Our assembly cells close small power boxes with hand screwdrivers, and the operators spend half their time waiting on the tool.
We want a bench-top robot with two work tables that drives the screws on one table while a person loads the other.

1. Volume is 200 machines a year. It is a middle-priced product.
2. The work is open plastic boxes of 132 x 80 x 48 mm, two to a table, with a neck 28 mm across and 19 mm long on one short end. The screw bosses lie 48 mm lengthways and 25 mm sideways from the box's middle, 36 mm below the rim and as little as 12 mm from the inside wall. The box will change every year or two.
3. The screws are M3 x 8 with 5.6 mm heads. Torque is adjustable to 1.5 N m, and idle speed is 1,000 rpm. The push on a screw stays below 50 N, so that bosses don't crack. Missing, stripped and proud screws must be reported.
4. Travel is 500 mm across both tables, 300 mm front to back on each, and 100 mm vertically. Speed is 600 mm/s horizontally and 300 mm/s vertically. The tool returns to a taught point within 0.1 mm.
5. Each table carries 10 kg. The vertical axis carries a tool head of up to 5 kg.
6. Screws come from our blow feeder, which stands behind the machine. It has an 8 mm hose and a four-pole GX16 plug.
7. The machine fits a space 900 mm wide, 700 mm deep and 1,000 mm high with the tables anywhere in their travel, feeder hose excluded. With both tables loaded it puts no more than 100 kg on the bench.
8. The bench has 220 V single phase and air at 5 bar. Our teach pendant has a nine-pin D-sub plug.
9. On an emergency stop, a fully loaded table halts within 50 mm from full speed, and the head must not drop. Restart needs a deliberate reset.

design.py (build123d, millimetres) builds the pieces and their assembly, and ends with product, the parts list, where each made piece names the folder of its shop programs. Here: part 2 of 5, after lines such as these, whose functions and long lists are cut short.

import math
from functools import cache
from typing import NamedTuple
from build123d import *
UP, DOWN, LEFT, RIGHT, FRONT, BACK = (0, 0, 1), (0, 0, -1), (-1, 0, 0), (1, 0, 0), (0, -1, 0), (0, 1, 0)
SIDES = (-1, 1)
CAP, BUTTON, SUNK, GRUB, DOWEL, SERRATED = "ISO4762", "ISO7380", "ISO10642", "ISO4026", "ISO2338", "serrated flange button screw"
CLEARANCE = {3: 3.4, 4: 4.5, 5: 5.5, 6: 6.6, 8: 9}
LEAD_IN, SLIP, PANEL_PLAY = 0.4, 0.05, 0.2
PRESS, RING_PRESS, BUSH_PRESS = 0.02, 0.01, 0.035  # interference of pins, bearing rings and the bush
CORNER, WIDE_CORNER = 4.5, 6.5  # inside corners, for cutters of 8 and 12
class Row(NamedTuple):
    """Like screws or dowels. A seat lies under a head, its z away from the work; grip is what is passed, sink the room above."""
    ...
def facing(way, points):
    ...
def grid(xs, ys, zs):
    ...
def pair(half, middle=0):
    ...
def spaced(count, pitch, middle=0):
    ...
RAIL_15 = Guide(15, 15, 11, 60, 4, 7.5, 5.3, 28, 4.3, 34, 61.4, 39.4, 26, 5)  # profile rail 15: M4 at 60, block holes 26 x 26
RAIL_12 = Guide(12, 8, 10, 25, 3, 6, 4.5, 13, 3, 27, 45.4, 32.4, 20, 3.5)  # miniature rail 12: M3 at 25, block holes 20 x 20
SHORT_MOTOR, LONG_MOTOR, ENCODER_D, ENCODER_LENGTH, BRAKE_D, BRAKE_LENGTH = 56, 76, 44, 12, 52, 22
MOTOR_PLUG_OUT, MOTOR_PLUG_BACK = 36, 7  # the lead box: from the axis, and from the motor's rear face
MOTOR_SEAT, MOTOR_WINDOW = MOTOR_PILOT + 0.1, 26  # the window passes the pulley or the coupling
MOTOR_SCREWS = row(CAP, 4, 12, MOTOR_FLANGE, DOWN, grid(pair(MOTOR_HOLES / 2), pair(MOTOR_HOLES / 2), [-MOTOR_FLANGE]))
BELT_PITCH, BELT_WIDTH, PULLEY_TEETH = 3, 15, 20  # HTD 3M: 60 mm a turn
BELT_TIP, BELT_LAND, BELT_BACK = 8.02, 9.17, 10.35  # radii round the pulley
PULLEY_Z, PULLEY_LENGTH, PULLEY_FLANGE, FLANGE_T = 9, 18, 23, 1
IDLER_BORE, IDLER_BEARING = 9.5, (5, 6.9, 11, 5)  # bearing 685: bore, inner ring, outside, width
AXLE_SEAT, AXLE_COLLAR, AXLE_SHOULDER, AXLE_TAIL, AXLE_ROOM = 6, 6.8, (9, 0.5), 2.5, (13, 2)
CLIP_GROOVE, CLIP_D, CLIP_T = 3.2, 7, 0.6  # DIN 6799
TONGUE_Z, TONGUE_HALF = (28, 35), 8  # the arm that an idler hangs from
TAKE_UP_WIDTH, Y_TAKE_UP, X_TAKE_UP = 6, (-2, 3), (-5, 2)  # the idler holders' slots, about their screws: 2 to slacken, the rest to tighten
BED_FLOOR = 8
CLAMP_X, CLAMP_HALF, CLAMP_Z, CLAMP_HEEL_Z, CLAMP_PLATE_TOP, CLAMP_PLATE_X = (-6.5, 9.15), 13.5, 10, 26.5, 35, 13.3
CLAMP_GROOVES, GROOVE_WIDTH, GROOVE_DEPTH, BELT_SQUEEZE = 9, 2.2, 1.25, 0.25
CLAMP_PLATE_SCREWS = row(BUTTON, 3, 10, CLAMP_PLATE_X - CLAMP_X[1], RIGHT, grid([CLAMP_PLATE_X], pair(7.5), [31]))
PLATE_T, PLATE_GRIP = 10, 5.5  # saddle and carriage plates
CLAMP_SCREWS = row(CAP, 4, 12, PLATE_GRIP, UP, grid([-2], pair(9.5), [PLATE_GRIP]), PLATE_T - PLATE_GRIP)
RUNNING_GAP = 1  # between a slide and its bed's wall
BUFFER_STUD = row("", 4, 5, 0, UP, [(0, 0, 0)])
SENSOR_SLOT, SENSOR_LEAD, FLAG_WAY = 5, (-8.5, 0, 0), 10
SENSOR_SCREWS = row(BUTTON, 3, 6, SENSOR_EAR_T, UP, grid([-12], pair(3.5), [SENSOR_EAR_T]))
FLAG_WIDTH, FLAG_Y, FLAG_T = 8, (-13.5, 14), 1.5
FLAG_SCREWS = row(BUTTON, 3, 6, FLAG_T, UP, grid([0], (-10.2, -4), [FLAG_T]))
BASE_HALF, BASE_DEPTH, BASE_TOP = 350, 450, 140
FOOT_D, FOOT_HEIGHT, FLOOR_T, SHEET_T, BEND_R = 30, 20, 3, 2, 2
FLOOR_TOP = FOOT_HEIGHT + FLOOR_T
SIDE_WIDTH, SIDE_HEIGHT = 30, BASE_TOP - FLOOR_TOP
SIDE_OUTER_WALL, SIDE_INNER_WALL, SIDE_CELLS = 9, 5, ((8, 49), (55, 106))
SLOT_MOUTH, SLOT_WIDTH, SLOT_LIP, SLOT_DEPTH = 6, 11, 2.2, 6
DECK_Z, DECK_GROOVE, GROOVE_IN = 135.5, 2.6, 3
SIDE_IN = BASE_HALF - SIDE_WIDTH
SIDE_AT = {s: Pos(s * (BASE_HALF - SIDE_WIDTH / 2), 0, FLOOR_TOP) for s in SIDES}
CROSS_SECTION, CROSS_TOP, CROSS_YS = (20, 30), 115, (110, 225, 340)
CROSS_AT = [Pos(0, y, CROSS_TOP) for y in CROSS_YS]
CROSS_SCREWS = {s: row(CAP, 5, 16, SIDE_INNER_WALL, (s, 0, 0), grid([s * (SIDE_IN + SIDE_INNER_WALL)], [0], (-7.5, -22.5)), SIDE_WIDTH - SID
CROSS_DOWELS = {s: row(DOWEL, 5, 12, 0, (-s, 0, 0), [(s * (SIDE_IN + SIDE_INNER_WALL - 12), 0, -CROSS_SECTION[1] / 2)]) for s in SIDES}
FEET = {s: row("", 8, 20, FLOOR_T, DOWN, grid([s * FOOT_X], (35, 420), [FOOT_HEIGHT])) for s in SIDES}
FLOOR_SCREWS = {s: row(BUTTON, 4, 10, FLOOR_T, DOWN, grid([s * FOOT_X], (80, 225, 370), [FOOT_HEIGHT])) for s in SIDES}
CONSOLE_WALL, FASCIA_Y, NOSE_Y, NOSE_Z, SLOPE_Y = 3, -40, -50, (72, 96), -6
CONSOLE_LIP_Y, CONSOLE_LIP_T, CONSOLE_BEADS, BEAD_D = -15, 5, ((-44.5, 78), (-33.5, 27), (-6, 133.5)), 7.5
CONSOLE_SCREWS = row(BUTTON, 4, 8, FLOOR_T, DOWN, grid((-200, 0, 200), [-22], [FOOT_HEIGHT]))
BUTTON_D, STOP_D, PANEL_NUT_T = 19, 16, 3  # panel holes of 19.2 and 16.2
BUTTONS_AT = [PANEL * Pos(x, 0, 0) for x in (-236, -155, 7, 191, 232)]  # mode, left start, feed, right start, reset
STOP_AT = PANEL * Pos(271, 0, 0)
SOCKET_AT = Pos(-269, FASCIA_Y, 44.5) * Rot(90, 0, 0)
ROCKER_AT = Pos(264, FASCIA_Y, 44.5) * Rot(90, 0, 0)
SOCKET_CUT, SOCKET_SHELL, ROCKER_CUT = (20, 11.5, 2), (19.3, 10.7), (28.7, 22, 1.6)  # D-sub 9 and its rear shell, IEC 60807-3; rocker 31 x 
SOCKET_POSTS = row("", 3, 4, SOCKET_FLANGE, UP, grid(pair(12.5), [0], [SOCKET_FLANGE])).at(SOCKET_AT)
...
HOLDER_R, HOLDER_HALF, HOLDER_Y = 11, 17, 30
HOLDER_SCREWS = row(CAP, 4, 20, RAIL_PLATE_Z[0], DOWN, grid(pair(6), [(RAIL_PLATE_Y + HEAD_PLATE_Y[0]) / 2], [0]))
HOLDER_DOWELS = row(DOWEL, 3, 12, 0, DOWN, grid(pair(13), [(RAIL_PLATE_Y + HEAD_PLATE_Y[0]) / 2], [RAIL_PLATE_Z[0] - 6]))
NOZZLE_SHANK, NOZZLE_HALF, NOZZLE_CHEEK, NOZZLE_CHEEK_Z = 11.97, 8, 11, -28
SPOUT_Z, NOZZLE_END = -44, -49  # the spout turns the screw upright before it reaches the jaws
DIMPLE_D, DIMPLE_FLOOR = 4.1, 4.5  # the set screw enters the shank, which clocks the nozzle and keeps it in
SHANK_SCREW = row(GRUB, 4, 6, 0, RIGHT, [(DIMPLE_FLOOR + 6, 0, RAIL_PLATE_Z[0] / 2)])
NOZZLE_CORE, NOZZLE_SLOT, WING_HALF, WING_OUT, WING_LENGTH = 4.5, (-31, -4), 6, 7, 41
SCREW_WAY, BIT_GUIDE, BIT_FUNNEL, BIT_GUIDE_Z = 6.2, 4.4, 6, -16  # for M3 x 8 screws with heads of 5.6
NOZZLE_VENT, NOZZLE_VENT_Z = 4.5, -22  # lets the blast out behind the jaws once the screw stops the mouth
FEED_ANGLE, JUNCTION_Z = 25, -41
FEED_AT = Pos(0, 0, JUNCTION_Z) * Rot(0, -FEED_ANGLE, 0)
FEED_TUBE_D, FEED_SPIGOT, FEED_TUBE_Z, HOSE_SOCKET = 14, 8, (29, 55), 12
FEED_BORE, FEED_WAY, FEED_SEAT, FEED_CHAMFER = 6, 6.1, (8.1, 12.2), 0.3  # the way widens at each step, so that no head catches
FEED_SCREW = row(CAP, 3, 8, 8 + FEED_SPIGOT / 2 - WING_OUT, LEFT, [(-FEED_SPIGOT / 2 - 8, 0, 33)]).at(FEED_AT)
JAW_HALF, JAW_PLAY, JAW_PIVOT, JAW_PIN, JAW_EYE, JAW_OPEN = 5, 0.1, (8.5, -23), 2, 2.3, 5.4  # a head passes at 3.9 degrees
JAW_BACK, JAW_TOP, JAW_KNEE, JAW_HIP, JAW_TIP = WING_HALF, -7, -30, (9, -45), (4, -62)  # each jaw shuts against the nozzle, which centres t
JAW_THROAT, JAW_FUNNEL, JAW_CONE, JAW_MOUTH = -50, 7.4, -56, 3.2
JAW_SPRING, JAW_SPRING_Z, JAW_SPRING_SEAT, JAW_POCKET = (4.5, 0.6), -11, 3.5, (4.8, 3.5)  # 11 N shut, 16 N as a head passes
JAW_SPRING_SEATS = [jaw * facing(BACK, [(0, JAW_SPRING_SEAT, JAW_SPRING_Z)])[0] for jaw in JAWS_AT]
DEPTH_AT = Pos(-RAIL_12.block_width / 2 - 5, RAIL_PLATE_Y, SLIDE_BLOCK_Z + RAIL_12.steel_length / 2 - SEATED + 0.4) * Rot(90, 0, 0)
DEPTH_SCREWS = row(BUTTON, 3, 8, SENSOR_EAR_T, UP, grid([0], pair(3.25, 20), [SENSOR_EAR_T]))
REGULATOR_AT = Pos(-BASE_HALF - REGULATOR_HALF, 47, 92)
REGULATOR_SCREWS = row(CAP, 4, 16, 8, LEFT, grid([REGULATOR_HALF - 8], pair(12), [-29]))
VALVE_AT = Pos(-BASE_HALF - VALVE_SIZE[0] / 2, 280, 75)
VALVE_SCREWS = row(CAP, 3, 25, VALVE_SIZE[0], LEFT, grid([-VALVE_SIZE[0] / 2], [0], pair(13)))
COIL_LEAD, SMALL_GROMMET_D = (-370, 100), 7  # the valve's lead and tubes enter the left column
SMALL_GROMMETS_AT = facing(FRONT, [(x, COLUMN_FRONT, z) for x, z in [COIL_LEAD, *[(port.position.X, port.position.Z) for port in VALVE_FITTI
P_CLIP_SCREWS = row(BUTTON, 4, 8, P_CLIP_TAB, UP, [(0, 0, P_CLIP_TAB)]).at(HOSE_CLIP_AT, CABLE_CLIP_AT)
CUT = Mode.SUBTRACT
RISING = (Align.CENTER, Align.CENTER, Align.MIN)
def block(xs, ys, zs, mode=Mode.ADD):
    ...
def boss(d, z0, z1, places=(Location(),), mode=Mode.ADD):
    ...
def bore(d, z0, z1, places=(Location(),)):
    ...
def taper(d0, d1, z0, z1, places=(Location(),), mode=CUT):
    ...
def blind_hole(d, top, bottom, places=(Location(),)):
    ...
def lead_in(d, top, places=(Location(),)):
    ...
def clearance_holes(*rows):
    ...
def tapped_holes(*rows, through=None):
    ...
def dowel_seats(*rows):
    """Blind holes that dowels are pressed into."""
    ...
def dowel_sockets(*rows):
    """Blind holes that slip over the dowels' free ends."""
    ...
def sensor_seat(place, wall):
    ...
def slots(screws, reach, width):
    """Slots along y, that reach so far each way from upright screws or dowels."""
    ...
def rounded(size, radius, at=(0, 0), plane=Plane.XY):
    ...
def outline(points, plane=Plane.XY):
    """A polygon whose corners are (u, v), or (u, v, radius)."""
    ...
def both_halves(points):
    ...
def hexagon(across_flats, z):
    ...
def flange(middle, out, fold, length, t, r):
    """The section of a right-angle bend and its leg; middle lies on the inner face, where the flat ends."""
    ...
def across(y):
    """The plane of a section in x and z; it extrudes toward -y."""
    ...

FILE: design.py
def spanner_flats(across_flats, zs):
    for side in SIDES:
        block(pair(across_flats), (side * across_flats / 2, side * across_flats), zs, CUT)


def motor_seat(place, wall):
    """NEMA 23 face: pilot 38.1, four M4 on a 47.14 square."""
    bore(MOTOR_SEAT, 0, 2, [place])
    lead_in(MOTOR_SEAT, 0, [place * Rot(180, 0, 0)])
    bore(MOTOR_WINDOW, 0, wall, [place])
    tapped_holes(MOTOR_SCREWS.at(place), through=wall)


# ---------------------------------------------------------------- base
def side_section(side):
    half, top, groove = SIDE_WIDTH / 2, SIDE_HEIGHT, DECK_Z - FLOOR_TOP
    slot = both_halves([(SLOT_MOUTH / 2, top), (SLOT_MOUTH / 2, top - SLOT_LIP), (SLOT_WIDTH / 2, top - SLOT_LIP), (SLOT_WIDTH / 2, top - SLOT_DEPTH)])
    deck = [(-half, groove + DECK_GROOVE), (GROOVE_IN - half, groove + DECK_GROOVE), (GROOVE_IN - half, groove), (-half, groove)]
    rim = outline([(side * p[0], *p[1:]) for p in [(-half, 0), (half, 0), (half, top, 1.5), *slot, (-half, top), *deck]])
    with BuildSketch(across(BASE_DEPTH)) as section:
        add(rim)
        for low, high in SIDE_CELLS:
            with Locations((side * (SIDE_INNER_WALL - SIDE_OUTER_WALL) / 2, (low + high) / 2)):
                RectangleRounded(SIDE_WIDTH - SIDE_INNER_WALL - SIDE_OUTER_WALL, high - low, 2, mode=CUT)
    return section.sketch


def side_member(side):
    place = SIDE_AT[side]
    with BuildPart() as member:
        extrude(side_section(side), BASE_DEPTH)
        clearance_holes(CROSS_SCREWS[side].at(*CROSS_AT).within(place))
        tapped_holes(FEET[side].within(place), FLOOR_SCREWS[side].within(place), through=SIDE_CELLS[0][0])
        tapped_holes(COLUMN_SCREWS[side].within(place), LAP_SCREWS[side].within(place), through=SIDE_OUTER_WALL)
        tapped_holes(REAR_SCREWS[side].within(place))
        bore(COLUMN_DOWELS[side].d - PRESS, 0, -COLUMN_SIDE_WALL - SIDE_OUTER_WALL, COLUMN_DOWELS[side].within(place).seats)
        dowel_seats(CROSS_DOWELS[side].at(*CROSS_AT).within(place))
        if side < 0:
            tapped_holes(REGULATOR_SCREWS.at(REGULATOR_AT).within(place), VALVE_SCREWS.at(VALVE_AT).within(place), through=SIDE_OUTER_WALL)
            extrude(rounded((TRUNK_WIDTH, TRUNK_LOW[1] - TRUNK_LOW[0]), WIDE_CORNER, (TRUNK_Y, sum(TRUNK_LOW) / 2 - FLOOR_TOP), Plane.YZ), SIDE_WIDTH, both=True, mode=CUT)
    return member.part


def make_left_side_member():
    return side_member(-1)


def make_right_side_member():
    return side_member(1)


def make_cross_member():
    with BuildPart() as member:
        block(pair(SIDE_IN), pair(CROSS_SECTION[0] / 2), (-CROSS_SECTION[1], 0))
        tapped_holes(*CROSS_SCREWS.values(), Y_BED_SCREWS.at(*[Pos(x, 0, 0) for x in pair(Y_SPACING)]))
        dowel_seats(Y_BED_DOWELS.only(0).at(*Y_UNITS).within(CROSS_AT[0]))
        dowel_sockets(*CROSS_DOWELS.values())
    return member.part


CONSOLE_FACE = [(0, BASE_TOP), (SLOPE_Y, BASE_TOP, 5), (NOSE_Y, NOSE_Z[1], 5), (NOSE_Y, NOSE_Z[0], 4), (FASCIA_Y, NOSE_Z[0], 1), (FASCIA_Y, FOOT_HEIGHT, 1)]


def console_section():
    t, mitre, lip = CONSOLE_WALL, CONSOLE_WALL * math.tan(math.radians(22.5)), FLOOR_TOP + CONSOLE_LIP_T
    shell = outline(CONSOLE_FACE + [
        (FASCIA_Y + t, FOOT_HEIGHT), (FASCIA_Y + t, FLOOR_TOP), (CONSOLE_LIP_Y, FLOOR_TOP), (CONSOLE_LIP_Y, lip), (FASCIA_Y + t, lip),
        (FASCIA_Y + t, NOSE_Z[0] + t), (NOSE_Y + t, NOSE_Z[0] + t), (NOSE_Y + t, NOSE_Z[1] - mitre), (SLOPE_Y + mitre, BASE_TOP - t), (0, BASE_TOP - t)])
    with BuildSketch(Plane.YZ) as section:
        add(shell)
        with Locations(*CONSOLE_BEADS):
            Circle(BEAD_D / 2)
        with Locations((NOSE_Y + t, NOSE_Z[0] + t)):
            Rectangle(t, t, align=Align.MIN)
    return section.sketch


def make_console():
    with BuildPart() as console:
        extrude(console_section(), BASE_HALF, both=True)
        bore(BUTTON_D + PANEL_PLAY, 0, -CONSOLE_WALL, BUTTONS_AT)
        bore(STOP_D + PANEL_PLAY, 0, -CONSOLE_WALL, [STOP_AT])
        extrude(rounded(SOCKET_CUT, SOCKET_CUT[2], plane=Plane(SOCKET_AT)), -CONSOLE_WALL, mode=CUT)
        extrude(rounded(ROCKER_CUT, ROCKER_CUT[2], plane=Plane(ROCKER_AT)), -CONSOLE_WALL, mode=CUT)
        clearance_holes(CONSOLE_EARTH_SCREW)
        tapped_holes(SOCKET_POSTS, through=CONSOLE_WALL)
        tapped_holes(CONSOLE_SCREWS, through=CONSOLE_LIP_T)
        tapped_holes(*CAP_SCREWS.values())
    return console.part


def make_console_cap():
    place = Pos(BASE_HALF, 0, 0)
    with BuildPart() as cap:
        lap = [(0, FOOT_HEIGHT), (CAP_LAP_Y, CAP_LAP_Z[0], 4), (CAP_LAP_Y, CAP_LAP_Z[1], 4), (0, CAP_LAP_Z[1], 2)]
        extrude(outline(CONSOLE_FACE + lap, Plane.YZ), SHEET_T)
        clearance_holes(CAP_SCREWS[1].within(place), LAP_SCREWS[1].within(place))
    return cap.part


def make_floor():
    front = FASCIA_Y + CONSOLE_WALL + 0.5
    with BuildPart() as floor:
        extrude(rounded((2 * BASE_HALF, BASE_DEPTH - front), 2, (0, (BASE_DEPTH + front) / 2), Plane.XY.offset(FOOT_HEIGHT)), FLOOR_T)
        clearance_holes(*FEET.values(), *FLOOR_SCREWS.values(), CONSOLE_SCREWS, SUPPLY_SCREWS.at(SUPPLY_AT), TOOL_SUPPLY_SCREWS.at(TOOL_SUPPLY_AT))
        clearance_holes(STANDOFF_SCREWS, EARTH_SCREW.at(*FLOOR_EARTHS_AT))
        tapped_holes(DRIVE_SCREWS.at(*DRIVES_AT.values()), EAR_SCREWS.at(*EARED_AT), through=FLOOR_T)
        with BuildSketch(Plane.XY.offset(FOOT_HEIGHT)):  # air inlets
            with Locations(*FLOOR_VENTS), GridLocations(VENT_PITCH + FLOOR_T, 0, 16, 1):
                SlotOverall(40, VENT_WIDTH, rotation=90)
        extrude(amount=FLOOR_T, mode=CUT)
    return floor.part


def make_rear_panel():
    with BuildPart() as panel:
        extrude(rounded((2 * (BASE_HALF + SHEET_T), REAR_TOP - FOOT_HEIGHT), 2, (0, (REAR_TOP + FOOT_HEIGHT) / 2), across(REAR_Y)), REAR_T)
        clearance_holes(*REAR_SCREWS.values(), FAN_SCREWS.at(FAN_AT), EARTH_SCREW.at(REAR_EARTH_AT))
        tapped_holes(DECK_SCREWS.at(*DECKS_AT), INLET_SCREWS.at(INLET_AT), through=REAR_T)
        extrude(rounded(INLET_CUT, 1.5, plane=Plane(INLET_AT)), -REAR_T, mode=CUT)
        bore(GX_D + PANEL_PLAY, 0, -REAR_T, [FEEDER_AT, *X_SOCKETS_AT])
        with BuildSketch(Plane(FAN_AT)):  # the fan's guard
            for x, length in zip(spaced(7, VENT_PITCH), (34, 46, 54, 56, 54, 46, 34)):
                with Locations((x, 0)):
                    SlotOverall(length, VENT_WIDTH, rotation=90)
        extrude(amount=-REAR_T, mode=CUT)
    return panel.part


def deck(half):
    with BuildPart() as sheet:
        block(pair(half), (0, REAR_Y - BEND_R), (0, SHEET_T))
        extrude(flange((0, REAR_Y - BEND_R, 0), BACK, DOWN, DECK_FLANGE, SHEET_T, BEND_R), half, both=True)
        clearance_holes(DECK_SCREWS)
    return sheet.part


def make_side_deck():
    return deck(SIDE_DECK_HALF)


def make_middle_deck():
    return deck(MID_DECK_HALF)


def make_controller_board():
    with BuildPart() as board:
        Box(*BOARD_SIZE, align=RISING)
        with Locations(*BOARD_HOLES):
            Hole(3.2 / 2)
    return board.part


# ---------------------------------------------------------------- belt drive pieces, shared by X and Y
def make_idler_axle():
    low, top = (z - PULLEY_Z for z in TONGUE_Z)
    with BuildPart() as axle:
        boss(IDLER_BEARING[0], -AXLE_TAIL, -CLIP_T - 0.05)
        boss(CLIP_GROOVE, -AXLE_TAIL, 0)
        boss(IDLER_BEARING[0], 0, PULLEY_LENGTH)
        boss(AXLE_COLLAR, PULLEY_LENGTH, low)
        boss(AXLE_SHOULDER[0], low - AXLE_SHOULDER[1], low)
        boss(AXLE_SEAT + PRESS, low, top)
        rims = axle.edges().filter_by(GeomType.CIRCLE).sort_by(Axis.Z)
        chamfer([rims[0], rims[-1]], LEAD_IN)
    return axle.part


def belt_clamp(top):
    with BuildPart() as clamp:
        block(CLAMP_X, pair(CLAMP_HALF), (CLAMP_Z, top))
        for y in spaced(CLAMP_GROOVES, BELT_PITCH):
            block((CLAMP_X[1] - GROOVE_DEPTH, CLAMP_X[1]), pair(GROOVE_WIDTH / 2, y), (CLAMP_Z, CLAMP_HEEL_Z), CUT)
            bore(GROOVE_WIDTH, 0, -GROOVE_DEPTH, facing(RIGHT, [(CLAMP_X[1], y, CLAMP_HEEL_Z)]))
        tapped_holes(CLAMP_PLATE_SCREWS, CLAMP_SCREWS.at(Pos(0, 0, top)))
    return clamp.part


def make_y_belt_clamp():
    return belt_clamp(SADDLE_Z)


def make_x_belt_clamp():
    return belt_clamp(CARRIAGE_Z)


def make_clamp_plate():
    with BuildPart() as plate:
        block((CLAMP_X[1], CLAMP_PLATE_X), pair(CLAMP_HALF), (CLAMP_Z, CLAMP_PLATE_TOP))
        block((CLAMP_X[1], BELT_BACK - BELT_SQUEEZE), pair(CLAMP_HALF), (CLAMP_Z, CLAMP_HEEL_Z), CUT)
        clearance_holes(CLAMP_PLATE_SCREWS)
    return plate.part


def make_home_flag():
    with BuildPart() as flag:
        extrude(rounded((FLAG_WIDTH, FLAG_Y[1] - FLAG_Y[0]), 2, (0, sum(FLAG_Y) / 2)), FLAG_T)
        clearance_holes(FLAG_SCREWS)
    return flag.part


def axle_room(place, take_up):
    blind_hole(AXLE_ROOM[0], BED_FLOOR, BED_FLOOR - AXLE_ROOM[1], [place * Pos(0, -sum(take_up) / 2, 0)])


def axle_seat(place):
    bore(AXLE_SEAT, *TONGUE_Z, [place])
    lead_in(AXLE_SEAT, -TONGUE_Z[0], [place * Rot(180, 0, 0)])


# ---------------------------------------------------------------- Y units
def y_bed_section():
    groove, inside, seat = DECK_Z - CROSS_TOP, Y_HALF - Y_WALL, Y_RAIL_X + RAIL_15.width / 2
    return outline(both_halves([
        (Y_HALF, 0), (Y_HALF, groove - 3), (Y_HALF + Y_LEDGE, groove - 3), (Y_HALF + Y_LEDGE, groove), (Y_HALF - GROOVE_IN, groove),
        (Y_HALF - GROOVE_IN, groove + DECK_GROOVE), (Y_HALF, groove + DECK_GROOVE), (Y_HALF, Y_WALL_TOP, 1), (inside, Y_WALL_TOP, 1),
        (inside, BED_FLOOR + SHOULDER, 1), (seat, BED_FLOOR + SHOULDER), (seat, BED_FLOOR)]), across(Y_ENDS[1]))


def make_y_bed():
    with BuildPart() as bed:
        extrude(y_bed_section(), Y_ENDS[1] - Y_ENDS[0])
        motor_seat(Y_MOTOR_AT, BED_FLOOR)
        axle_room(Y_IDLER_AT, Y_TAKE_UP)
        bore(Y_BED_DOWELS.d + SLIP, *pair(BED_FLOOR), Y_BED_DOWELS.only(0).seats)
        extrude(slots(Y_BED_DOWELS.only(1), DOWEL_SLOT, Y_BED_DOWELS.d + SLIP), -BED_FLOOR, mode=CUT)
        tapped_holes(Y_RAIL_SCREWS, YOKE_SCREWS, through=BED_FLOOR)
        tapped_holes(*Y_CAP_SCREWS)
        clearance_holes(Y_BED_SCREWS.at(*[Pos(0, y, 0) for y in CROSS_YS]))
        bore(CLEARANCE[5], 0, BED_FLOOR, [Pos(*Y_LEAD_HOLE)])
    return bed.part


def y_cover_section():
    low, inside = Y_TOP - Y_COVER_BEAD, Y_HALF - Y_COVER_BEAD
    return outline(both_halves([(inside - 4, Y_TOP - Y_COVER_T), (inside, low, 1), (Y_HALF, low, 1), (Y_HALF, Y_TOP, 1.5)]), across(Y_ENDS[1]))


def make_y_cover():
    with BuildPart() as cover:
        extrude(y_cover_section(), Y_ENDS[1] - Y_ENDS[0])
        tapped_holes(*Y_COVER_SCREWS)
    return cover.part


def y_cap_outline(y):
    step, narrow = DECK_Z + DECK_GROOVE - CROSS_TOP, Y_HALF - GROOVE_IN
    return outline(both_halves([(narrow, -2, 1.5), (narrow, step), (Y_HALF, step), (Y_HALF, Y_TOP, 1.5)]), across(y))


def make_y_front_cap():
    with BuildPart() as cap:
        extrude(y_cap_outline(Y_CAP_T), Y_CAP_T)
        clearance_holes(Y_CAP_SCREWS[0], Y_COVER_SCREWS[0], Y_TENSION_SCREWS)
    return cap.part


def make_y_rear_cap():
    with BuildPart() as cap:
        extrude(y_cap_outline(BASE_DEPTH), Y_CAP_T)
        clearance_holes(Y_CAP_SCREWS[1], Y_COVER_SCREWS[1])
        tapped_holes(BUFFER_STUD.at(Y_BUFFERS_AT[1]), SENSOR_SCREWS.at(Y_SENSOR_AT), through=Y_CAP_T)
        bore(FLAG_WAY, 0, -Y_CAP_T, [Y_SENSOR_AT])
    return cap.part


def make_y_idler_yoke():
    tip = Y_IDLER_AT.position.Y + TONGUE_HALF
    with BuildPart() as yoke:
        plan = both_halves([(YOKE_HALF, YOKE_Y[0]), (YOKE_HALF, YOKE_Y[1]), (TONGUE_HALF, YOKE_Y[1], WIDE_CORNER), (TONGUE_HALF, tip, 6)])
        extrude(outline(plan, Plane.XY.offset(TONGUE_Z[0])), TONGUE_Z[1] - TONGUE_Z[0])
        block(pair(YOKE_HALF), YOKE_Y, (TONGUE_Z[0], YOKE_TOP))
        block(pair(YOKE_FOOT_HALF), YOKE_Y, (BED_FLOOR, YOKE_TOP))
        block(pair(TONGUE_HALF), YOKE_Y, (YOKE_TOP, YOKE_POST_TOP))
        axle_seat(Y_IDLER_AT)
        extrude(slots(YOKE_SCREWS, Y_TAKE_UP, TAKE_UP_WIDTH), YOKE_SCREWS.grip, mode=CUT)
        tapped_holes(Y_TENSION_SCREWS, through=YOKE_Y[1] - YOKE_Y[0])
        tapped_holes(BUFFER_STUD.at(Y_BUFFERS_AT[0]))
    return yoke.part


def make_y_saddle():
    (inner, outer), pad, wing = SADDLE_CHEEK, Y_HALF - Y_WALL - RUNNING_GAP, Y_WALL_TOP + RUNNING_GAP
    with BuildPart() as saddle:
        section = both_halves([(pad, SADDLE_Z), (pad, wing), (outer, wing), (outer, TABLE_Z), (inner, TABLE_Z), (inner, SADDLE_Z + PLATE_T)])
        extrude(outline(section, Plane.XZ), SADDLE_HALF, both=True)
        clearance_holes(Y_BLOCK_SCREWS, CLAMP_SCREWS.at(Y_CLAMP_AT * Pos(0, 0, SADDLE_Z)))
        tapped_holes(TABLE_SCREWS, FLAG_SCREWS.at(Y_FLAG_AT))
        dowel_seats(TABLE_DOWELS)
    return saddle.part


def make_table():
    with BuildPart() as table:
        extrude(rounded(TABLE_SIZE, FIXTURE_R - 2, plane=Plane.XY.offset(TABLE_Z)), TABLE_SIZE[2])
        clearance_holes(TABLE_SCREWS.within(TABLE_AT))
        tapped_holes(FIXTURE_SCREWS, through=TABLE_SIZE[2])
        bore(TABLE_DOWELS.d + SLIP, 0, -TABLE_DOWELS.length, TABLE_DOWELS.within(TABLE_AT).seats)
    return table.part


def make_fixture_plate():
    with BuildPart() as plate:
        extrude(rounded(FIXTURE_SIZE, FIXTURE_R, plane=Plane.XY.offset(FIXTURE_Z)), FIXTURE_SIZE[2])
        clearance_holes(FIXTURE_SCREWS)
        tapped_holes(CROSS_BAR_SCREWS.at(*CROSS_BARS_AT), SIDE_BAR_SCREWS.at(*SIDE_BARS_AT), through=FIXTURE_SIZE[2])
        bore(TABLE_DOWELS.d + SLIP, FIXTURE_SIZE[2], -TABLE_DOWELS.length, TABLE_DOWELS.within(TABLE_AT).seats)
    return plate.part


def make_cross_bar():
    length, reach, deep = CROSS_BAR_RELIEF
    with BuildPart() as bar:
        extrude(rounded(CROSS_BAR, 1.5), BAR_HEIGHT)
        extrude(rounded((length, 2 * reach), CORNER, (0, CROSS_BAR[1] / 2), Plane.XY.offset(BAR_HEIGHT)), -deep, mode=CUT)
        clearance_holes(CROSS_BAR_SCREWS)
    return bar.part


def make_left_bar():
    reach, length, deep = LUG_POCKET
    with BuildPart() as bar:
        extrude(rounded(SIDE_BAR, 1.5), BAR_HEIGHT)
        for y in pair(NEST_Y):
            extrude(rounded((2 * reach, length), CORNER, (SIDE_BAR[0] / 2, y), Plane.XY.offset(BAR_HEIGHT)), -deep, mode=CUT)
        clearance_holes(SIDE_BAR_SCREWS)
    return bar.part


def make_right_bar():
    with BuildPart() as bar:
        extrude(rounded(SIDE_BAR, 1.5), BAR_HEIGHT)
        for y in pair(NEST_Y):
            block(pair(SIDE_BAR[0]), pair(NECK_NOTCH[0] / 2, y), (BAR_HEIGHT - NECK_NOTCH[1], BAR_HEIGHT), CUT)
        clearance_holes(SIDE_BAR_SCREWS)
    return bar.part


# ---------------------------------------------------------------- gantry and X
def column_section():
    with BuildSketch() as section:
        RectangleRounded(*COLUMN_SIZE, 2)
        RectangleRounded(COLUMN_SIZE[0] - 2 * COLUMN_SIDE_WALL, COLUMN_SIZE[1] - 2 * COLUMN_END_WALL, 1, mode=CUT)
    return section.sketch

def column(side):
    place = COLUMN_AT[side]
    beam = place.inverse() * X_UNIT
    with BuildPart() as post:
        extrude(column_section(), GANTRY_TOP - FLOOR_TOP)
        clearance_holes(COLUMN_SCREWS[side].within(place), BEAM_SCREWS[side].at(beam))
        bore(COLUMN_DOWELS[side].d + SLIP, 0, -COLUMN_SIDE_WALL, COLUMN_DOWELS[side].within(place).seats)
        bore(BEAM_DOWELS[side].d + SLIP, 0, -COLUMN_SIDE_WALL - 1, BEAM_DOWELS[side].at(beam).seats)
        tapped_holes(X_COVER_SCREWS[side].at(beam), through=COLUMN_END_WALL)
        tapped_holes(BUFFER_STUD.at(beam * X_BUFFERS_AT[side]), COLUMN_COVER_SCREWS.at(COLUMN_COVERS_AT[side]).within(place), through=COLUMN_SIDE_WALL)
        tapped_holes(COLUMN_CAP_SCREWS.at(COLUMN_CAPS_AT[side]).within(place))
        if side > 0:
            clearance_holes(X_TENSION_SCREW.at(beam))
        else:
            tapped_holes(SENSOR_SCREWS.at(beam * X_SENSOR_AT), through=COLUMN_SIDE_WALL + 1)
            tapped_holes(P_CLIP_SCREWS.within(place), through=COLUMN_END_WALL)
            sensor_seat(beam * X_SENSOR_AT, COLUMN_SIDE_WALL + 1)
            bore(SMALL_GROMMET_D, 0, -COLUMN_END_WALL, [place.inverse() * grommet for grommet in SMALL_GROMMETS_AT])
            for low, high in TRUNK_WINDOWS:
                extrude(rounded((TRUNK_WIDTH, high - low), CORNER, (TRUNK_Y - COLUMN_Y, (low + high) / 2 - FLOOR_TOP), Plane.YZ), COLUMN_SIZE[0], mode=CUT)
    return post.part


def make_left_column():
    return column(-1)


def make_right_column():
    return column(1)


def make_column_cap():
    with BuildPart() as cap:
        extrude(rounded((COLUMN_SIZE[0], COLUMN_SIZE[1] + 2), 2), COLUMN_CAP_T)
        clearance_holes(COLUMN_CAP_SCREWS)
    return cap.part


def make_column_cover():
    with BuildPart() as cover:
        extrude(rounded(COLUMN_COVER_SIZE, 2), COLUMN_COVER_SIZE[2])
        clearance_holes(COLUMN_COVER_SCREWS)
    return cover.part


def beam_section():
    inside, seat, cell = BEAM_HALF - BEAM_WALL, X_RAIL_X + RAIL_15.width / 2, TROUGH_HALF + BEAM_WALL
    rim = outline(both_halves([
        (BEAM_HALF, 0, 1.5), (BEAM_HALF, BEAM_WALL_TOP, 1), (inside, BEAM_WALL_TOP, 1), (inside, BEAM_SEAT + SHOULDER, 1),
        (seat, BEAM_SEAT + SHOULDER), (seat, BEAM_SEAT), (TROUGH_HALF, BEAM_SEAT, 1), (TROUGH_HALF, BED_FLOOR)]))
    corners = [(cell, BED_FLOOR), (BEAM_BOSS[0], BED_FLOOR), (*BEAM_BOSS, 3), (inside, BEAM_BOSS[1]), (inside, BEAM_CELL_TOP, 1.5), (cell, BEAM_CELL_TOP, 1.5)]
    cells = [outline([(side * p[0], *p[1:]) for p in corners]) for side in SIDES]
    with BuildSketch(Plane.XZ) as section:
        add(rim)
        add(cells, mode=CUT)
    return section.sketch


TRUNK_NOTCH_AT = X_UNIT.inverse() * Pos(-BASE_HALF, TRUNK_Y, GANTRY_TOP)


def make_beam():
    with BuildPart() as beam:
        extrude(beam_section(), BASE_HALF, both=True)
        motor_seat(X_MOTOR_AT, BED_FLOOR)
        axle_room(X_IDLER_AT, X_TAKE_UP)
        tapped_holes(X_RAIL_SCREWS, through=BEAM_SEAT - BEAM_CELL_TOP)
        tapped_holes(X_IDLER_SCREWS, through=BED_FLOOR)
        tapped_holes(ANCHOR_SCREWS.at(X_LINKS[0]).within(X_UNIT), through=BEAM_WALL)
        tapped_holes(*BEAM_SCREWS.values())
        dowel_seats(*BEAM_DOWELS.values())
        extrude(rounded((2 * TRUNK_NOTCH, TRUNK_WIDTH), CORNER, plane=Plane(TRUNK_NOTCH_AT)), TRUNK_HIGH[0] - GANTRY_TOP, mode=CUT)
    return beam.part


def cover_section(y, z):
    top, (wide, deep) = z + COVER_T, COVER_GROOVE
    grooves = [point for x in reversed(COVER_GROOVES) for point in ((x + wide / 2, top), (x, top - deep), (x - wide / 2, top))]
    edge = [(COVER_HALF, z), (COVER_HALF, top - COVER_BEVEL[1]), (COVER_HALF - COVER_BEVEL[0], top)]
    return outline(edge + grooves + [(-u, v) for u, v in reversed(edge)], across(y))


def make_beam_cover():
    with BuildPart() as cover:
        extrude(cover_section(0, X_COVER_Z), X_COVER_HALF, both=True)
        clearance_holes(*X_COVER_SCREWS.values())
    return cover.part


def make_x_idler_block():
    (near, far), tip = X_IDLER_FOOT, X_IDLER_AT.position.Y - TONGUE_HALF
    with BuildPart() as holder:
        plan = both_halves([(TONGUE_HALF, tip, 6), (TONGUE_HALF, near, WIDE_CORNER), (X_IDLER_HALF, near), (X_IDLER_HALF, far)])
        extrude(outline(plan, Plane.XY.offset(TONGUE_Z[0])), TONGUE_Z[1] - TONGUE_Z[0])
        block(pair(X_IDLER_HALF), X_IDLER_FOOT, (BED_FLOOR, TONGUE_Z[1]))
        axle_seat(X_IDLER_AT)
        extrude(slots(X_IDLER_SCREWS, X_TAKE_UP, TAKE_UP_WIDTH), X_IDLER_SCREWS.grip, mode=CUT)
        tapped_holes(X_TENSION_SCREW._replace(length=X_TENSION_SCREW.length - X_TAKE_UP[0]))
    return holder.part


def make_x_carriage():
    z_unit = CARRIAGE_AT.inverse() * Z_UNIT
    with BuildPart() as carriage:
        end = [(CHEEK[1], Z_HALF), (COVER_HALF - 2, Z_HALF, WIDE_CORNER), (COVER_HALF - 2, CARRIAGE_HALF, 3)]
        extrude(outline(both_halves([(p[0], -p[1], *p[2:]) for p in reversed(end)] + end), Plane.XY.offset(CARRIAGE_Z)), PLATE_T)
        for side in SIDES:
            block([side * x for x in CHEEK], pair(Z_HALF), (CARRIAGE_Z, CARRIAGE_TOP))
            block((side * (BEAM_HALF - BEAM_WALL - RUNNING_GAP), side * CHEEK[1]), pair(CARRIAGE_HALF), (CARRIAGE_Z, BEAM_WALL_TOP + RUNNING_GAP), CUT)
        clearance_holes(X_BLOCK_SCREWS, CLAMP_SCREWS.at(Pos(0, 0, CARRIAGE_Z)))
        tapped_holes(Z_BED_SCREWS.at(z_unit), FLAG_SCREWS.at(X_FLAG_AT))
        dowel_seats(Z_DOWELS.at(z_unit))
    return carriage.part


# ---------------------------------------------------------------- Z
def z_bed_section():
    inside, seat = Z_HALF - Z_WALL, Z_RAIL_X + RAIL_12.width / 2
    return outline(both_halves([(Z_HALF, 0, 1), (Z_HALF, Z_WALL_TOP, 1), (inside, Z_WALL_TOP, 1), (inside, Z_WALL + SHOULDER), (seat, Z_WALL + SHOULDER), (seat, Z_WALL)]), across(Z_LENGTH))


def make_z_bed():
    with BuildPart() as bed:
        extrude(z_bed_section(), Z_LENGTH)
        clearance_holes(Z_BED_SCREWS)
        bore(Z_DOWELS.d + SLIP, Z_WALL, -Z_WALL, Z_DOWELS.seats)
        bore(CLEARANCE[8], 0, CARRIAGE_TOP + Z_WALL, CLAMP_SCREWS.at(CARRIAGE_AT).within(Z_UNIT).seats)  # a key reaches the X belt's clamp through these
        tapped_holes(Z_RAIL_SCREWS, BEARING_BLOCK_SCREWS, through=Z_WALL)
        tapped_holes(Z_FOOT_SCREWS, Z_PLATE_SCREWS)
    return bed.part


def make_z_foot():
    with BuildPart() as foot:
        extrude(rounded((2 * Z_HALF, Z_COVER_Z), 1, (0, Z_COVER_Z / 2), across(0)), Z_FOOT_T)
        bore(LOOSE_BEARING[2] - RING_PRESS, 0, -LOOSE_BEARING[3], [SCREW_AT])
        lead_in(LOOSE_BEARING[2] - RING_PRESS, 0, [SCREW_AT])
        bore(CIRCLIP_ROOM, 0, -Z_FOOT_T, [SCREW_AT])
        clearance_holes(Z_FOOT_SCREWS)
        tapped_holes(BUFFER_STUD.at(*Z_BUFFERS_AT[:2]), through=Z_FOOT_T)
        tapped_holes(Z_COVER_SCREWS[0])
    return foot.part


def make_bearing_block():
    with BuildPart() as housing:
        extrude(outline(both_halves([(Z_RAIL_X + 5.5, Z_WALL), (COVER_HALF, Z_WALL + 4 * SHOULDER + 12), (COVER_HALF, Z_COVER_Z)]), across(BEARING_BLOCK_Y[1])), BEARING_BLOCK_Y[1] - BEARING_BLOCK_Y[0])
        bore(FIXED_BEARING[2], FIXED_YS[0], BEARING_BLOCK_Y[1], [SCREW_AT])
        lead_in(FIXED_BEARING[2], BEARING_BLOCK_Y[1], [SCREW_AT])
        bore(BEARING_WINDOW, *BEARING_BLOCK_Y, [SCREW_AT])
        clearance_holes(BEARING_BLOCK_SCREWS)
        tapped_holes(RETAINER_SCREWS, Z_COVER_SCREWS[1], SENSOR_SCREWS.at(Z_SENSOR_AT))
        sensor_seat(Z_SENSOR_AT, BEARING_BLOCK_Y[1] - BEARING_BLOCK_Y[0])
    return housing.part


def make_bearing_retainer():
    with BuildPart() as plate:
        extrude(rounded(RETAINER, 3), RETAINER[2])
        bore(BEARING_WINDOW, 0, RETAINER[2])
        clearance_holes(RETAINER_SCREWS.within(SCREW_AT * Pos(0, 0, RETAINER_Y)))
    return plate.part


def make_z_saddle():
    pad = Z_WALL + RAIL_12.height
    with BuildPart() as saddle:
        plan = both_halves([(CHEEK[1], Z_SADDLE_Y[0]), (CHEEK[1], Z_HORN_TOP), (CHEEK[0], Z_HORN_TOP), (CHEEK[0], Z_SADDLE_Y[1], WIDE_CORNER)])
        extrude(outline(plan, Plane.XY.offset(Z_WING[0])), Z_WING[1] - Z_WING[0])
        block(pair(Z_PAD_HALF), Z_SADDLE_Y, (pad, Z_WING[0]))
        block(pair(Z_BOSS[0]), Z_SADDLE_Y, (Z_BOSS[1], pad))
        for side in SIDES:
            block([side * x for x in CHEEK], (Z_SADDLE_Y[0], Z_HORN_TOP), (Z_WING[0], Z_SADDLE_TOP))
        extrude(rounded((FLAG_WIDTH + 0.5, 4 - 2 * FLAG_Y[0]), 3.5, plane=Plane(Z_FLAG_AT)), Z_WING[1] - Z_FLAG_Z, mode=CUT)
        bore(NUT_SEAT, *Z_SADDLE_Y, [SCREW_AT])
        lead_in(NUT_SEAT, Z_SADDLE_Y[1], [SCREW_AT])
        clearance_holes(Z_BLOCK_SCREWS)
        tapped_holes(NUT_SCREWS, HEAD_SCREWS, FLAG_SCREWS.at(Z_FLAG_AT))
    return saddle.part


def make_z_motor_plate():
    thick = Z_PLATE_TOP - Z_LENGTH
    with BuildPart() as plate:
        extrude(rounded((2 * Z_HALF, Z_PLATE_Z[1] - Z_PLATE_Z[0]), 2, (0, sum(Z_PLATE_Z) / 2), across(Z_PLATE_TOP)), thick)
        motor_seat(Z_MOTOR_AT, thick)
        clearance_holes(Z_PLATE_SCREWS)
        tapped_holes(*HOOD_SCREWS.values(), MAST_SCREWS, BUFFER_STUD.at(*Z_BUFFERS_AT[2:]))
        bore(CLEARANCE[5], 0, -thick, facing(BACK, [(Z_LEAD_HOLE[0], Z_PLATE_TOP, Z_LEAD_HOLE[1])]))
    return plate.part


def make_z_cover():
    with BuildPart() as cover:
        extrude(cover_section(Z_LENGTH - 0.5, Z_COVER_Z), Z_LENGTH - 0.5 + Z_FOOT_T)
        clearance_holes(*Z_COVER_SCREWS)
    return cover.part


def make_motor_hood():
    front, half, top = Z_PLATE_Z[1], Z_HALF - HOOD_T, HOOD_TOP - 2 * HOOD_T
    leg = front - Z_PLATE_Z[0] - HOOD_T - 0.5
    with BuildPart() as hood:
        block(pair(half), (Z_LENGTH, top), (front, front + HOOD_T))
        for side in SIDES:
            extrude(flange((side * half, (Z_LENGTH + top - 1) / 2, front), (side, 0, 0), DOWN, leg, HOOD_T, HOOD_T), (top - 1 - Z_LENGTH) / 2, both=True)
        extrude(flange((0, top, front), BACK, DOWN, leg, HOOD_T, HOOD_T), half - 1, both=True)
        clearance_holes(*HOOD_SCREWS.values())
        bore(CLEARANCE[4], 0, -HOOD_T, [Z_UNIT.inverse() * UPPER_POST_AT])
    return hood.part


def make_chain_mast():
    back, (left, right) = Z_PLATE_Z[0] - MAST_T, pair(BRACKET_HALF, Z_CHAIN_X)
    fold = (Z_UNIT.inverse() * X_LINKS[-1]).position.Y - LINK_R - 2 * MAST_T
    with BuildPart() as mast:
        extrude(outline([(SHELF_X[0], Z_LENGTH - 2, 2), (right, Z_LENGTH - 2, 2), (right, MAST_TOP, 2), (left, MAST_TOP, 2), (left, fold - 5, 3),
                         (SHELF_X[1], fold - 5, 3), (SHELF_X[1], fold), (SHELF_X[0], fold)], Plane.XY.offset(back)), MAST_T)
        extrude(flange((sum(SHELF_X) / 2, fold, back), BACK, DOWN, SHELF_LENGTH, MAST_T, MAST_T), (SHELF_X[1] - SHELF_X[0]) / 2, both=True)
        extrude(rounded(MAST_WINDOW, 6, (-3, Z_PLATE_TOP + SHORT_MOTOR - MOTOR_PLUG_BACK), Plane.XY.offset(back)), MAST_T, mode=CUT)
        clearance_holes(MAST_SCREWS, CHAIN_BOLTS[0].within(Z_UNIT), CHAIN_BOLTS[1].within(Z_UNIT))
    return mast.part


def post_groove(place):
    return pair(POST_GROOVE / 2, place.position.X - BALANCE_X)


def spring_post(place):
    low, high = post_groove(place)
    with BuildPart() as post:
        boss(POST_THREAD, -POST_STUD, -POST_RELIEF[1])
        boss(POST_RELIEF[0], -POST_RELIEF[1], 0)
        boss(POST_D, 0, low)
        boss(POST_NECK, low, high)
        boss(POST_D, high, high + POST_END)
        rims = post.edges().filter_by(GeomType.CIRCLE).sort_by(Axis.Z)
        chamfer([rims[0], rims[-1]], POST_CHAMFER)
        spanner_flats(POST_FLATS, (high, high + POST_END))
    return post.part


def make_upper_spring_post():
    return spring_post(UPPER_POST_AT)


def make_lower_spring_post():
    return spring_post(LOWER_POST_AT)


def plain_tube(size, length):
    with BuildPart() as tube:
        boss(size[0], 0, length)
        bore(size[0] - 2 * size[1], 0, length)
    return tube.part


POST_EYES = [Vector(BALANCE_X, post.position.Y, post.position.Z) for post in (LOWER_POST_AT, UPPER_POST_AT)]
BALANCE_WAY = (POST_EYES[1] - POST_EYES[0]).normalized()
BALANCE_ENDS = (POST_EYES[0] + BALANCE_WAY * POST_NECK / 2, POST_EYES[1] - BALANCE_WAY * POST_NECK / 2)


def make_balance_spring():
    return plain_tube(BALANCE_SPRING, (BALANCE_ENDS[1] - BALANCE_ENDS[0]).length)


# ---------------------------------------------------------------- head
def make_head_plate():
    (left, right), (step_x, step_z), thick = HEAD_PLATE_X, HEAD_PLATE_STEP, HEAD_PLATE_Y[1] - HEAD_PLATE_Y[0]
    with BuildPart() as plate:
        extrude(outline([(step_x, 0, 2), (right + 1, 0, 2), (right + 1, HEAD_PLATE_TOP), (left, HEAD_PLATE_TOP), (left, step_z), (step_x, step_z, WIDE_CORNER)], across(HEAD_PLATE_Y[1])), thick)
        clearance_holes(HEAD_SCREWS.at(Z_UNIT).within(HEAD), RAIL_PLATE_SCREWS)
        tapped_holes(MOUNT_SCREWS, HOSE_BRACKET_SCREWS, SPARE_HOLES, through=thick)
        tapped_holes(BRACKET_SCREWS, Row("", POST_THREAD, POST_STUD, 0, [LOWER_POST_AT]).within(HEAD))
    return plate.part


def make_rail_plate():
    shoulder = RAIL_PLATE_Y - LOW_SHOULDER
    with BuildPart() as plate:
        block(RAIL_PLATE_X, (RAIL_PLATE_Y, HEAD_PLATE_Y[0]), RAIL_PLATE_Z)
        block((RAIL_12.width / 2, RAIL_PLATE_X[1]), (shoulder, RAIL_PLATE_Y), RAIL_PLATE_Z)
        tapped_holes(RAIL_PLATE_SCREWS, SLIDE_RAIL_SCREWS, DEPTH_SCREWS.at(DEPTH_AT), through=HEAD_PLATE_Y[0] - shoulder)
        tapped_holes(HOLDER_SCREWS)
        dowel_seats(HOLDER_DOWELS)
    return plate.part


def make_slide_plate():
    with BuildPart() as plate:
        block(pair(SLIDE_HALF), SLIDE_Y, SLIDE_Z)
        block((RAIL_12.block_width / 2, SLIDE_HALF), (SLIDE_Y[1], SLIDE_Y[1] + LOW_SHOULDER), (SLIDE_LIP_Z, SLIDE_Z[1]))
        block(pair(SLIDE_HALF), (SLIDE_Y[0], COLLAR_BACK), (SLIDE_Z[0], COLLAR_TOP), CUT)
        clearance_holes(SLIDE_SCREWS, COLLAR_SCREWS)
        tapped_holes(LUG_SCREWS)
        dowel_seats(COLLAR_DOWEL)
    return plate.part


def make_driver_clamp():
    back, ear = COLLAR_BACK, PINCH_SCREW.seats[0].position.Y
    with BuildPart() as clamp:
        plan = [(-back, back), (-back, -back, 12), (15, -back, 4), (15, ear, 1.6), (COLLAR_EAR, ear), (COLLAR_EAR, back)]
        extrude(outline(plan, Plane.XY.offset(SLIDE_Z[0])), COLLAR_TOP - SLIDE_Z[0])
        bore(DRIVER_NECK, SLIDE_Z[0], COLLAR_TOP)
        lead_in(DRIVER_NECK, COLLAR_TOP)
        block((0, COLLAR_EAR), pair(COLLAR_SLIT / 2), (SLIDE_Z[0], COLLAR_TOP), CUT)
        clearance_holes(PINCH_SCREW)
        tapped_holes(PINCH_SCREW, COLLAR_SCREWS)
        dowel_sockets(COLLAR_DOWEL)
    return clamp.part


def make_push_lug():
    ys, axis = pair(LUG_HALF, CYLINDER_XY[1]), Pos(*CYLINDER_XY)
    with BuildPart() as lug:
        block((LUG_X[0], -SLIDE_HALF), ys, LUG_Z)
        block((LUG_X[1], -SLIDE_HALF), ys, (LUG_Z[0], SLIDE_Z[1]))
        bore(BUSH_SEAT, *LUG_Z, [axis])
        lead_in(BUSH_SEAT, -LUG_Z[0], [axis * Rot(180, 0, 0)])
        clearance_holes(LUG_SCREWS)
    return lug.part


def make_guide_bush():
    length = BUSH_TOP - BUSH_Z
    with BuildPart() as bush:
        boss(BUSH_D, 0, LUG_Z[0] - BUSH_Z)
        boss(BUSH_SEAT + BUSH_PRESS, 0, length)
        rims = bush.edges().filter_by(GeomType.CIRCLE).sort_by(Axis.Z)
        chamfer([rims[0], rims[-1]], LEAD_IN)
        bore(BUSH_BORE, 0, length)
    return bush.part


def make_push_rod():
    with BuildPart() as rod:
        boss(PUSH_ROD_D, 0, PUSH_ROD_LENGTH)
        chamfer(rod.edges().filter_by(GeomType.CIRCLE), ROD_CHAMFER)
    return rod.part


def make_rod_coupler():
    length = COUPLER_Z[1] - COUPLER_Z[0]
    with BuildPart() as coupler:
        boss(COUPLER_D, 0, length)
        chamfer(coupler.edges().filter_by(GeomType.CIRCLE), LEAD_IN)
        bore(PUSH_ROD_D, 0, length)
        spanner_flats(COUPLER_FLATS[0], (length - COUPLER_FLATS[1], length))
    return coupler.part


def make_stop_sleeve():
    return plain_tube(STOP_SLEEVE, COUPLER_Z[0] - BUFFER_GIVE - BUSH_TOP)


def make_buffer_spring():
    return plain_tube(BUFFER_SPRING, COUPLER_Z[0] - LUG_Z[1])


def make_cylinder_mount():
    (left, right), axis = pair(MOUNT_R, CYLINDER_XY[0]), Pos(*CYLINDER_XY)
    with BuildPart() as mount:
        plan = [(MOUNT_X[0], HEAD_PLATE_Y[0]), (MOUNT_X[0], MOUNT_Y), (left, MOUNT_Y, CORNER), (left, CYLINDER_XY[1]), (right, CYLINDER_XY[1]),
                (right, MOUNT_Y, CORNER), (MOUNT_X[1], MOUNT_Y), (MOUNT_X[1], HEAD_PLATE_Y[0])]
        extrude(outline(plan, Plane.XY.offset(CYLINDER_SEAT[0])), CYLINDER_SEAT[1] - CYLINDER_SEAT[0])
        boss(2 * MOUNT_R, *CYLINDER_SEAT, [axis])
        bore(CYLINDER_NOSE, *CYLINDER_SEAT, [axis])
        clearance_holes(MOUNT_SCREWS)
    return mount.part


def make_chain_bracket():
    fold = HEAD_PLATE_TOP + 2 * BRACKET_T
    left, right = pair(BRACKET_HALF, BRACKET_X)
    with BuildPart() as bracket:
        extrude(outline([(left, fold), (right, fold), (right, BRACKET_TOP, 2), (left, BRACKET_TOP, 2)], across(BRACKET_Y)), BRACKET_T)
        extrude(flange((BRACKET_X, BRACKET_Y, fold), DOWN, BACK, HEAD_PLATE_Y[1] + 0.5 - BRACKET_Y - BRACKET_T, BRACKET_T, BRACKET_T), BRACKET_HALF, both=True)
        for z, size in (BRACKET_WINDOW, BRACKET_SLOT):
            extrude(rounded(size, 0.45 * min(size), (BRACKET_X, z), across(BRACKET_Y)), BRACKET_T, mode=CUT)
        clearance_holes(BRACKET_SCREWS, CHAIN_BOLTS[2].within(HEAD))
        tapped_holes(HEAD_SOCKET_SCREWS.at(HEAD_SOCKET_AT), through=BRACKET_T)
        bore(CLEARANCE[4], 0, -BRACKET_T, facing(BACK, [(BRACKET_X + x, BRACKET_Y, TIE_AT.position.Z) for x in TIE_HOLES]))
    return bracket.part


def make_hose_bracket():
    with BuildPart() as bracket:
        extrude(outline([(RING_X[0], RING_Z[0], 2), (HOSE_ROOT[0], RING_Z[0], 2), (*HOSE_ROOT, 2), (HEAD_PLATE_X[0], HOSE_ROOT[1], 2),
                         (HEAD_PLATE_X[0], HOSE_ANCHOR_Z[1], 2), (RING_X[0], HOSE_ANCHOR_Z[1], 2)], across(HEAD_PLATE_Y[0])), HOSE_BRACKET_T)
        clearance_holes(HOSE_BRACKET_SCREWS, RING_SCREWS, HOSE_ANCHOR_SCREWS)
    return bracket.part


def ring_outline(z):
    return rounded((RING_X[1] - RING_X[0], RING_Y[1] - RING_Y[0]), 2, (sum(RING_X) / 2, sum(RING_Y) / 2), Plane.XY.offset(z))


def collet_seat(d, top, places=(Location(),)):
    bore(d, top - COLLET_LENGTH, top, places)
    lead_in(d, top, places)


def make_hose_anchor():
    low, top = HOSE_ANCHOR_Z
    with BuildPart() as anchor:
        extrude(ring_outline(low), top - low)
        collet_seat(COLLET_D, top, [Pos(*HOSE_XY)])
        bore(HOSE_WAY, low, top, [Pos(*HOSE_XY)])
        bore(CLEARANCE[5], low, top, [Pos(*RING_LEAD_XY)])
        tapped_holes(HOSE_ANCHOR_SCREWS)
    return anchor.part


def make_nozzle_holder():
    with BuildPart() as holder:
        extrude(outline(both_halves([(HOLDER_R, 0), (HOLDER_R, HOLDER_Y - 12, 10), (HOLDER_HALF, HOLDER_Y), (HOLDER_HALF, HEAD_PLATE_Y[0])])), RAIL_PLATE_Z[0])
        boss(2 * HOLDER_R, 0, RAIL_PLATE_Z[0])
        bore(round(NOZZLE_SHANK), 0, RAIL_PLATE_Z[0])
        lead_in(round(NOZZLE_SHANK), 0, [Rot(180, 0, 0)])
        clearance_holes(HOLDER_SCREWS)
        bore(HOLDER_DOWELS.d + SLIP, *pair(RAIL_PLATE_Z[0]), HOLDER_DOWELS.seats)
        bore(SHANK_SCREW.d, 2, -6, SHANK_SCREW.seats)
    return holder.part

def make_nozzle():
    heel, shoulder = ((FEED_AT * Pos(-WING_OUT, 0, along)).position for along in (0, WING_LENGTH))
    top_x = shoulder.X - shoulder.Z / math.tan(math.radians(FEED_ANGLE))
    with BuildPart() as nozzle:
        side_view = [(NOZZLE_HALF, 0), (NOZZLE_HALF, NOZZLE_CHEEK_Z), (NOZZLE_CORE, NOZZLE_END), (-NOZZLE_CORE, NOZZLE_END),
                     (heel.X, heel.Z), (shoulder.X, shoulder.Z), (top_x, 0)]
        extrude(outline(side_view, Plane.XZ), WING_HALF, both=True)
        block(pair(NOZZLE_HALF), pair(NOZZLE_CHEEK), (NOZZLE_CHEEK_Z, 0))
        for y in (-NOZZLE_CORE, NOZZLE_CHEEK):  # the jaws' slots, and the spout's flanks
            extrude(rounded((2 * (JAW_HALF + JAW_PLAY), NOZZLE_SLOT[1] - NOZZLE_SLOT[0]), 2.5, (0, sum(NOZZLE_SLOT) / 2), across(y)), NOZZLE_CHEEK - NOZZLE_CORE, mode=CUT)
            block(pair(NOZZLE_HALF), (y, y + NOZZLE_CORE - NOZZLE_CHEEK), (NOZZLE_END, SPOUT_Z), CUT)
        boss(NOZZLE_SHANK, 0, RAIL_PLATE_Z[0])
        bore(DIMPLE_D, 0, -SHANK_SCREW.length, SHANK_SCREW.seats)
        bore(BIT_GUIDE, NOZZLE_END, RAIL_PLATE_Z[0])
        taper(BIT_GUIDE, BIT_FUNNEL, RAIL_PLATE_Z[0] - (BIT_FUNNEL - BIT_GUIDE) / 2, RAIL_PLATE_Z[0])
        bore(NOZZLE_VENT, *pair(NOZZLE_CORE), facing(BACK, [(0, 0, NOZZLE_VENT_Z)]))
        bore(JAW_POCKET[0], 0, NOZZLE_CORE - JAW_SPRING_SEAT, JAW_SPRING_SEATS)
        blind_hole(SCREW_WAY, -NOZZLE_END, -BIT_GUIDE_Z, [Rot(180, 0, 0)])
        blind_hole(FEED_WAY, WING_LENGTH, 0, [FEED_AT])
        bore(FEED_SEAT[0], WING_LENGTH - FEED_SEAT[1], WING_LENGTH, [FEED_AT])
        bore(FEED_SCREW.d, 0, -FEED_SCREW.length - 2, FEED_SCREW.seats)
        bore(JAW_PIN, *pair(NOZZLE_HALF), facing(RIGHT, grid([0], pair(JAW_PIVOT[0]), [JAW_PIVOT[1]])))
    return nozzle.part


def make_jaw():
    with BuildPart() as jaw:
        side_view = [(JAW_BACK, JAW_TOP), (NOZZLE_CHEEK, JAW_TOP, 1), (NOZZLE_CHEEK, JAW_KNEE), JAW_HIP, JAW_TIP, (0, JAW_TIP[1]), (0, JAW_THROAT), (JAW_BACK, JAW_THROAT, 2.2)]
        extrude(outline(side_view, Plane.YZ), JAW_HALF, both=True)
        blind_hole(SCREW_WAY, JAW_THROAT, JAW_CONE)
        taper(SCREW_WAY, JAW_FUNNEL, JAW_THROAT - (JAW_FUNNEL - SCREW_WAY) / 2, JAW_THROAT)
        bore(JAW_MOUTH, JAW_TIP[1], JAW_CONE)
        bore(JAW_EYE, *pair(JAW_HALF), facing(RIGHT, [(0, *JAW_PIVOT)]))
        bore(JAW_POCKET[0], 0, JAW_POCKET[1], facing(BACK, [(0, JAW_BACK, JAW_SPRING_Z)]))
    return jaw.part


JAW_SPRING_LENGTH = JAW_BACK + JAW_POCKET[1] - JAW_SPRING_SEAT


def make_jaw_spring():
    return plain_tube(JAW_SPRING, JAW_SPRING_LENGTH)


def make_feed_tube():
    low, high = (z - WING_LENGTH for z in FEED_TUBE_Z)
    with BuildPart() as tube:
        boss(FEED_SPIGOT, low, 0)
        boss(FEED_TUBE_D, 0, high)
        rims = tube.edges().filter_by(GeomType.CIRCLE).sort_by(Axis.Z)
        chamfer([rims[0], rims[-1]], FEED_CHAMFER)
        bore(FEED_BORE, low, high)
        bore(HOSE_WAY, high - HOSE_SOCKET, high)
        collet_seat(COLLET_D + SLIP, high)
    return tube.part


# ---------------------------------------------------------------- standard parts
CAP_HEAD, CAP_KEY, BUTTON_KEY = {3: 5.5, 4: 7, 5: 8.5, 6: 10}, {3: 2.5, 4: 3, 5: 4, 6: 5}, {3: 2, 4: 2.5, 5: 3}


@cache
def make_fastener(standard, d, length):
    with BuildPart() as screw:
        if standard == DOWEL:
            boss(d, 0, length)
            chamfer(screw.edges().filter_by(GeomType.CIRCLE), 0.1 * d)
            return screw.part
        boss(d, -length, 0)
        chamfer(screw.edges().sort_by(Axis.Z)[0], min(0.12 * d, 0.6))
        if standard == CAP:
            boss(CAP_HEAD[d], 0, d)
            chamfer(screw.edges().sort_by(Axis.Z)[-1], 0.09 * d)
            extrude(hexagon(CAP_KEY[d], d), -0.55 * d, mode=CUT)
        elif standard in (BUTTON, SERRATED):
            with BuildSketch(Plane.XZ):
                with BuildLine():
                    Polyline((0.95 * d, 0.08 * d), (0.95 * d, 0), (0, 0), (0, 0.55 * d), (0.4 * d, 0.55 * d))
                    RadiusArc((0.4 * d, 0.55 * d), (0.95 * d, 0.08 * d), 1.1 * d)
                make_face()
            revolve(axis=Axis.Z)
            if standard == SERRATED:
                boss(2.35 * d, 0, 0.2 * d)
            extrude(hexagon(BUTTON_KEY[d], 0.55 * d), -0.33 * d, mode=CUT)
        elif standard == SUNK:
            taper(d, 2.24 * d, -0.62 * d, 0, mode=Mode.ADD)
            extrude(hexagon(BUTTON_KEY[d], 0), -0.44 * d, mode=CUT)
        else:
            extrude(hexagon(d / 2, 0), -0.49 * d, mode=CUT)
    return screw.part


def make_nut(d, across_flats, height, collar=0):
    with BuildPart() as nut:
        extrude(hexagon(across_flats, 0), height)
        boss(0.9 * across_flats, 0, height + collar)
        bore(d, 0, height + collar)
    return nut.part


def make_earth_nut():
    with BuildPart() as nut:
        extrude(hexagon(7, 0), EARTH_NUT_T)
        boss(EARTH_NUT_D, 0, 1)
        bore(EARTH_SCREW.d, 0, EARTH_NUT_T)
    return nut.part


def make_ring(inside, outside, height):
    with BuildPart() as ring:
        boss(outside, 0, height)
        bore(inside, 0, height)
    return ring.part


def make_inner_ring(bearing):
    return make_ring(bearing[0], bearing[1], bearing[3])


def make_outer_ring(bearing):
    return make_ring(bearing[1] + 0.2, bearing[2], bearing[3])


def make_clip(groove, outside, thick, mouth):
    with BuildPart() as clip:
        boss(outside, 0, thick)
        bore(groove, 0, thick)
        block((0, outside), pair(mouth / 2), (0, thick), CUT)
    return clip.part


def make_circlip():
    (groove, _, thick), (high, wide) = CIRCLIP, CIRCLIP_LUG
    with BuildPart() as clip:
        boss(groove + 2 * high, 0, thick)
        block((0, groove), pair(CIRCLIP_GAP / 2 + wide), (0, thick), Mode.INTERSECT)
        boss(CIRCLIP[1], 0, thick)
        bore(groove, 0, thick)
        block((0, groove), pair(CIRCLIP_GAP / 2), (0, thick), CUT)
        bore(1.2, 0, thick, [Pos((groove + high) / 2, y) for y in pair((CIRCLIP_GAP + wide) / 2)])
    return clip.part


def make_spring_pin(d, length):
    with BuildPart() as pin:
        boss(d, -length, 0)
        chamfer(pin.edges().filter_by(GeomType.CIRCLE), 0.1 * d)
        bore(0.6 * d, -length, 0)
        block(pair(0.06 * d), (0, d), (-length, 0), CUT)
    return pin.part


def make_hexagon_post(across_flats, height, stud):
    with BuildPart() as post:
        extrude(hexagon(across_flats, 0), height)
        boss(3, -stud, 0)
        bore(3, 1, height)
    return post.part
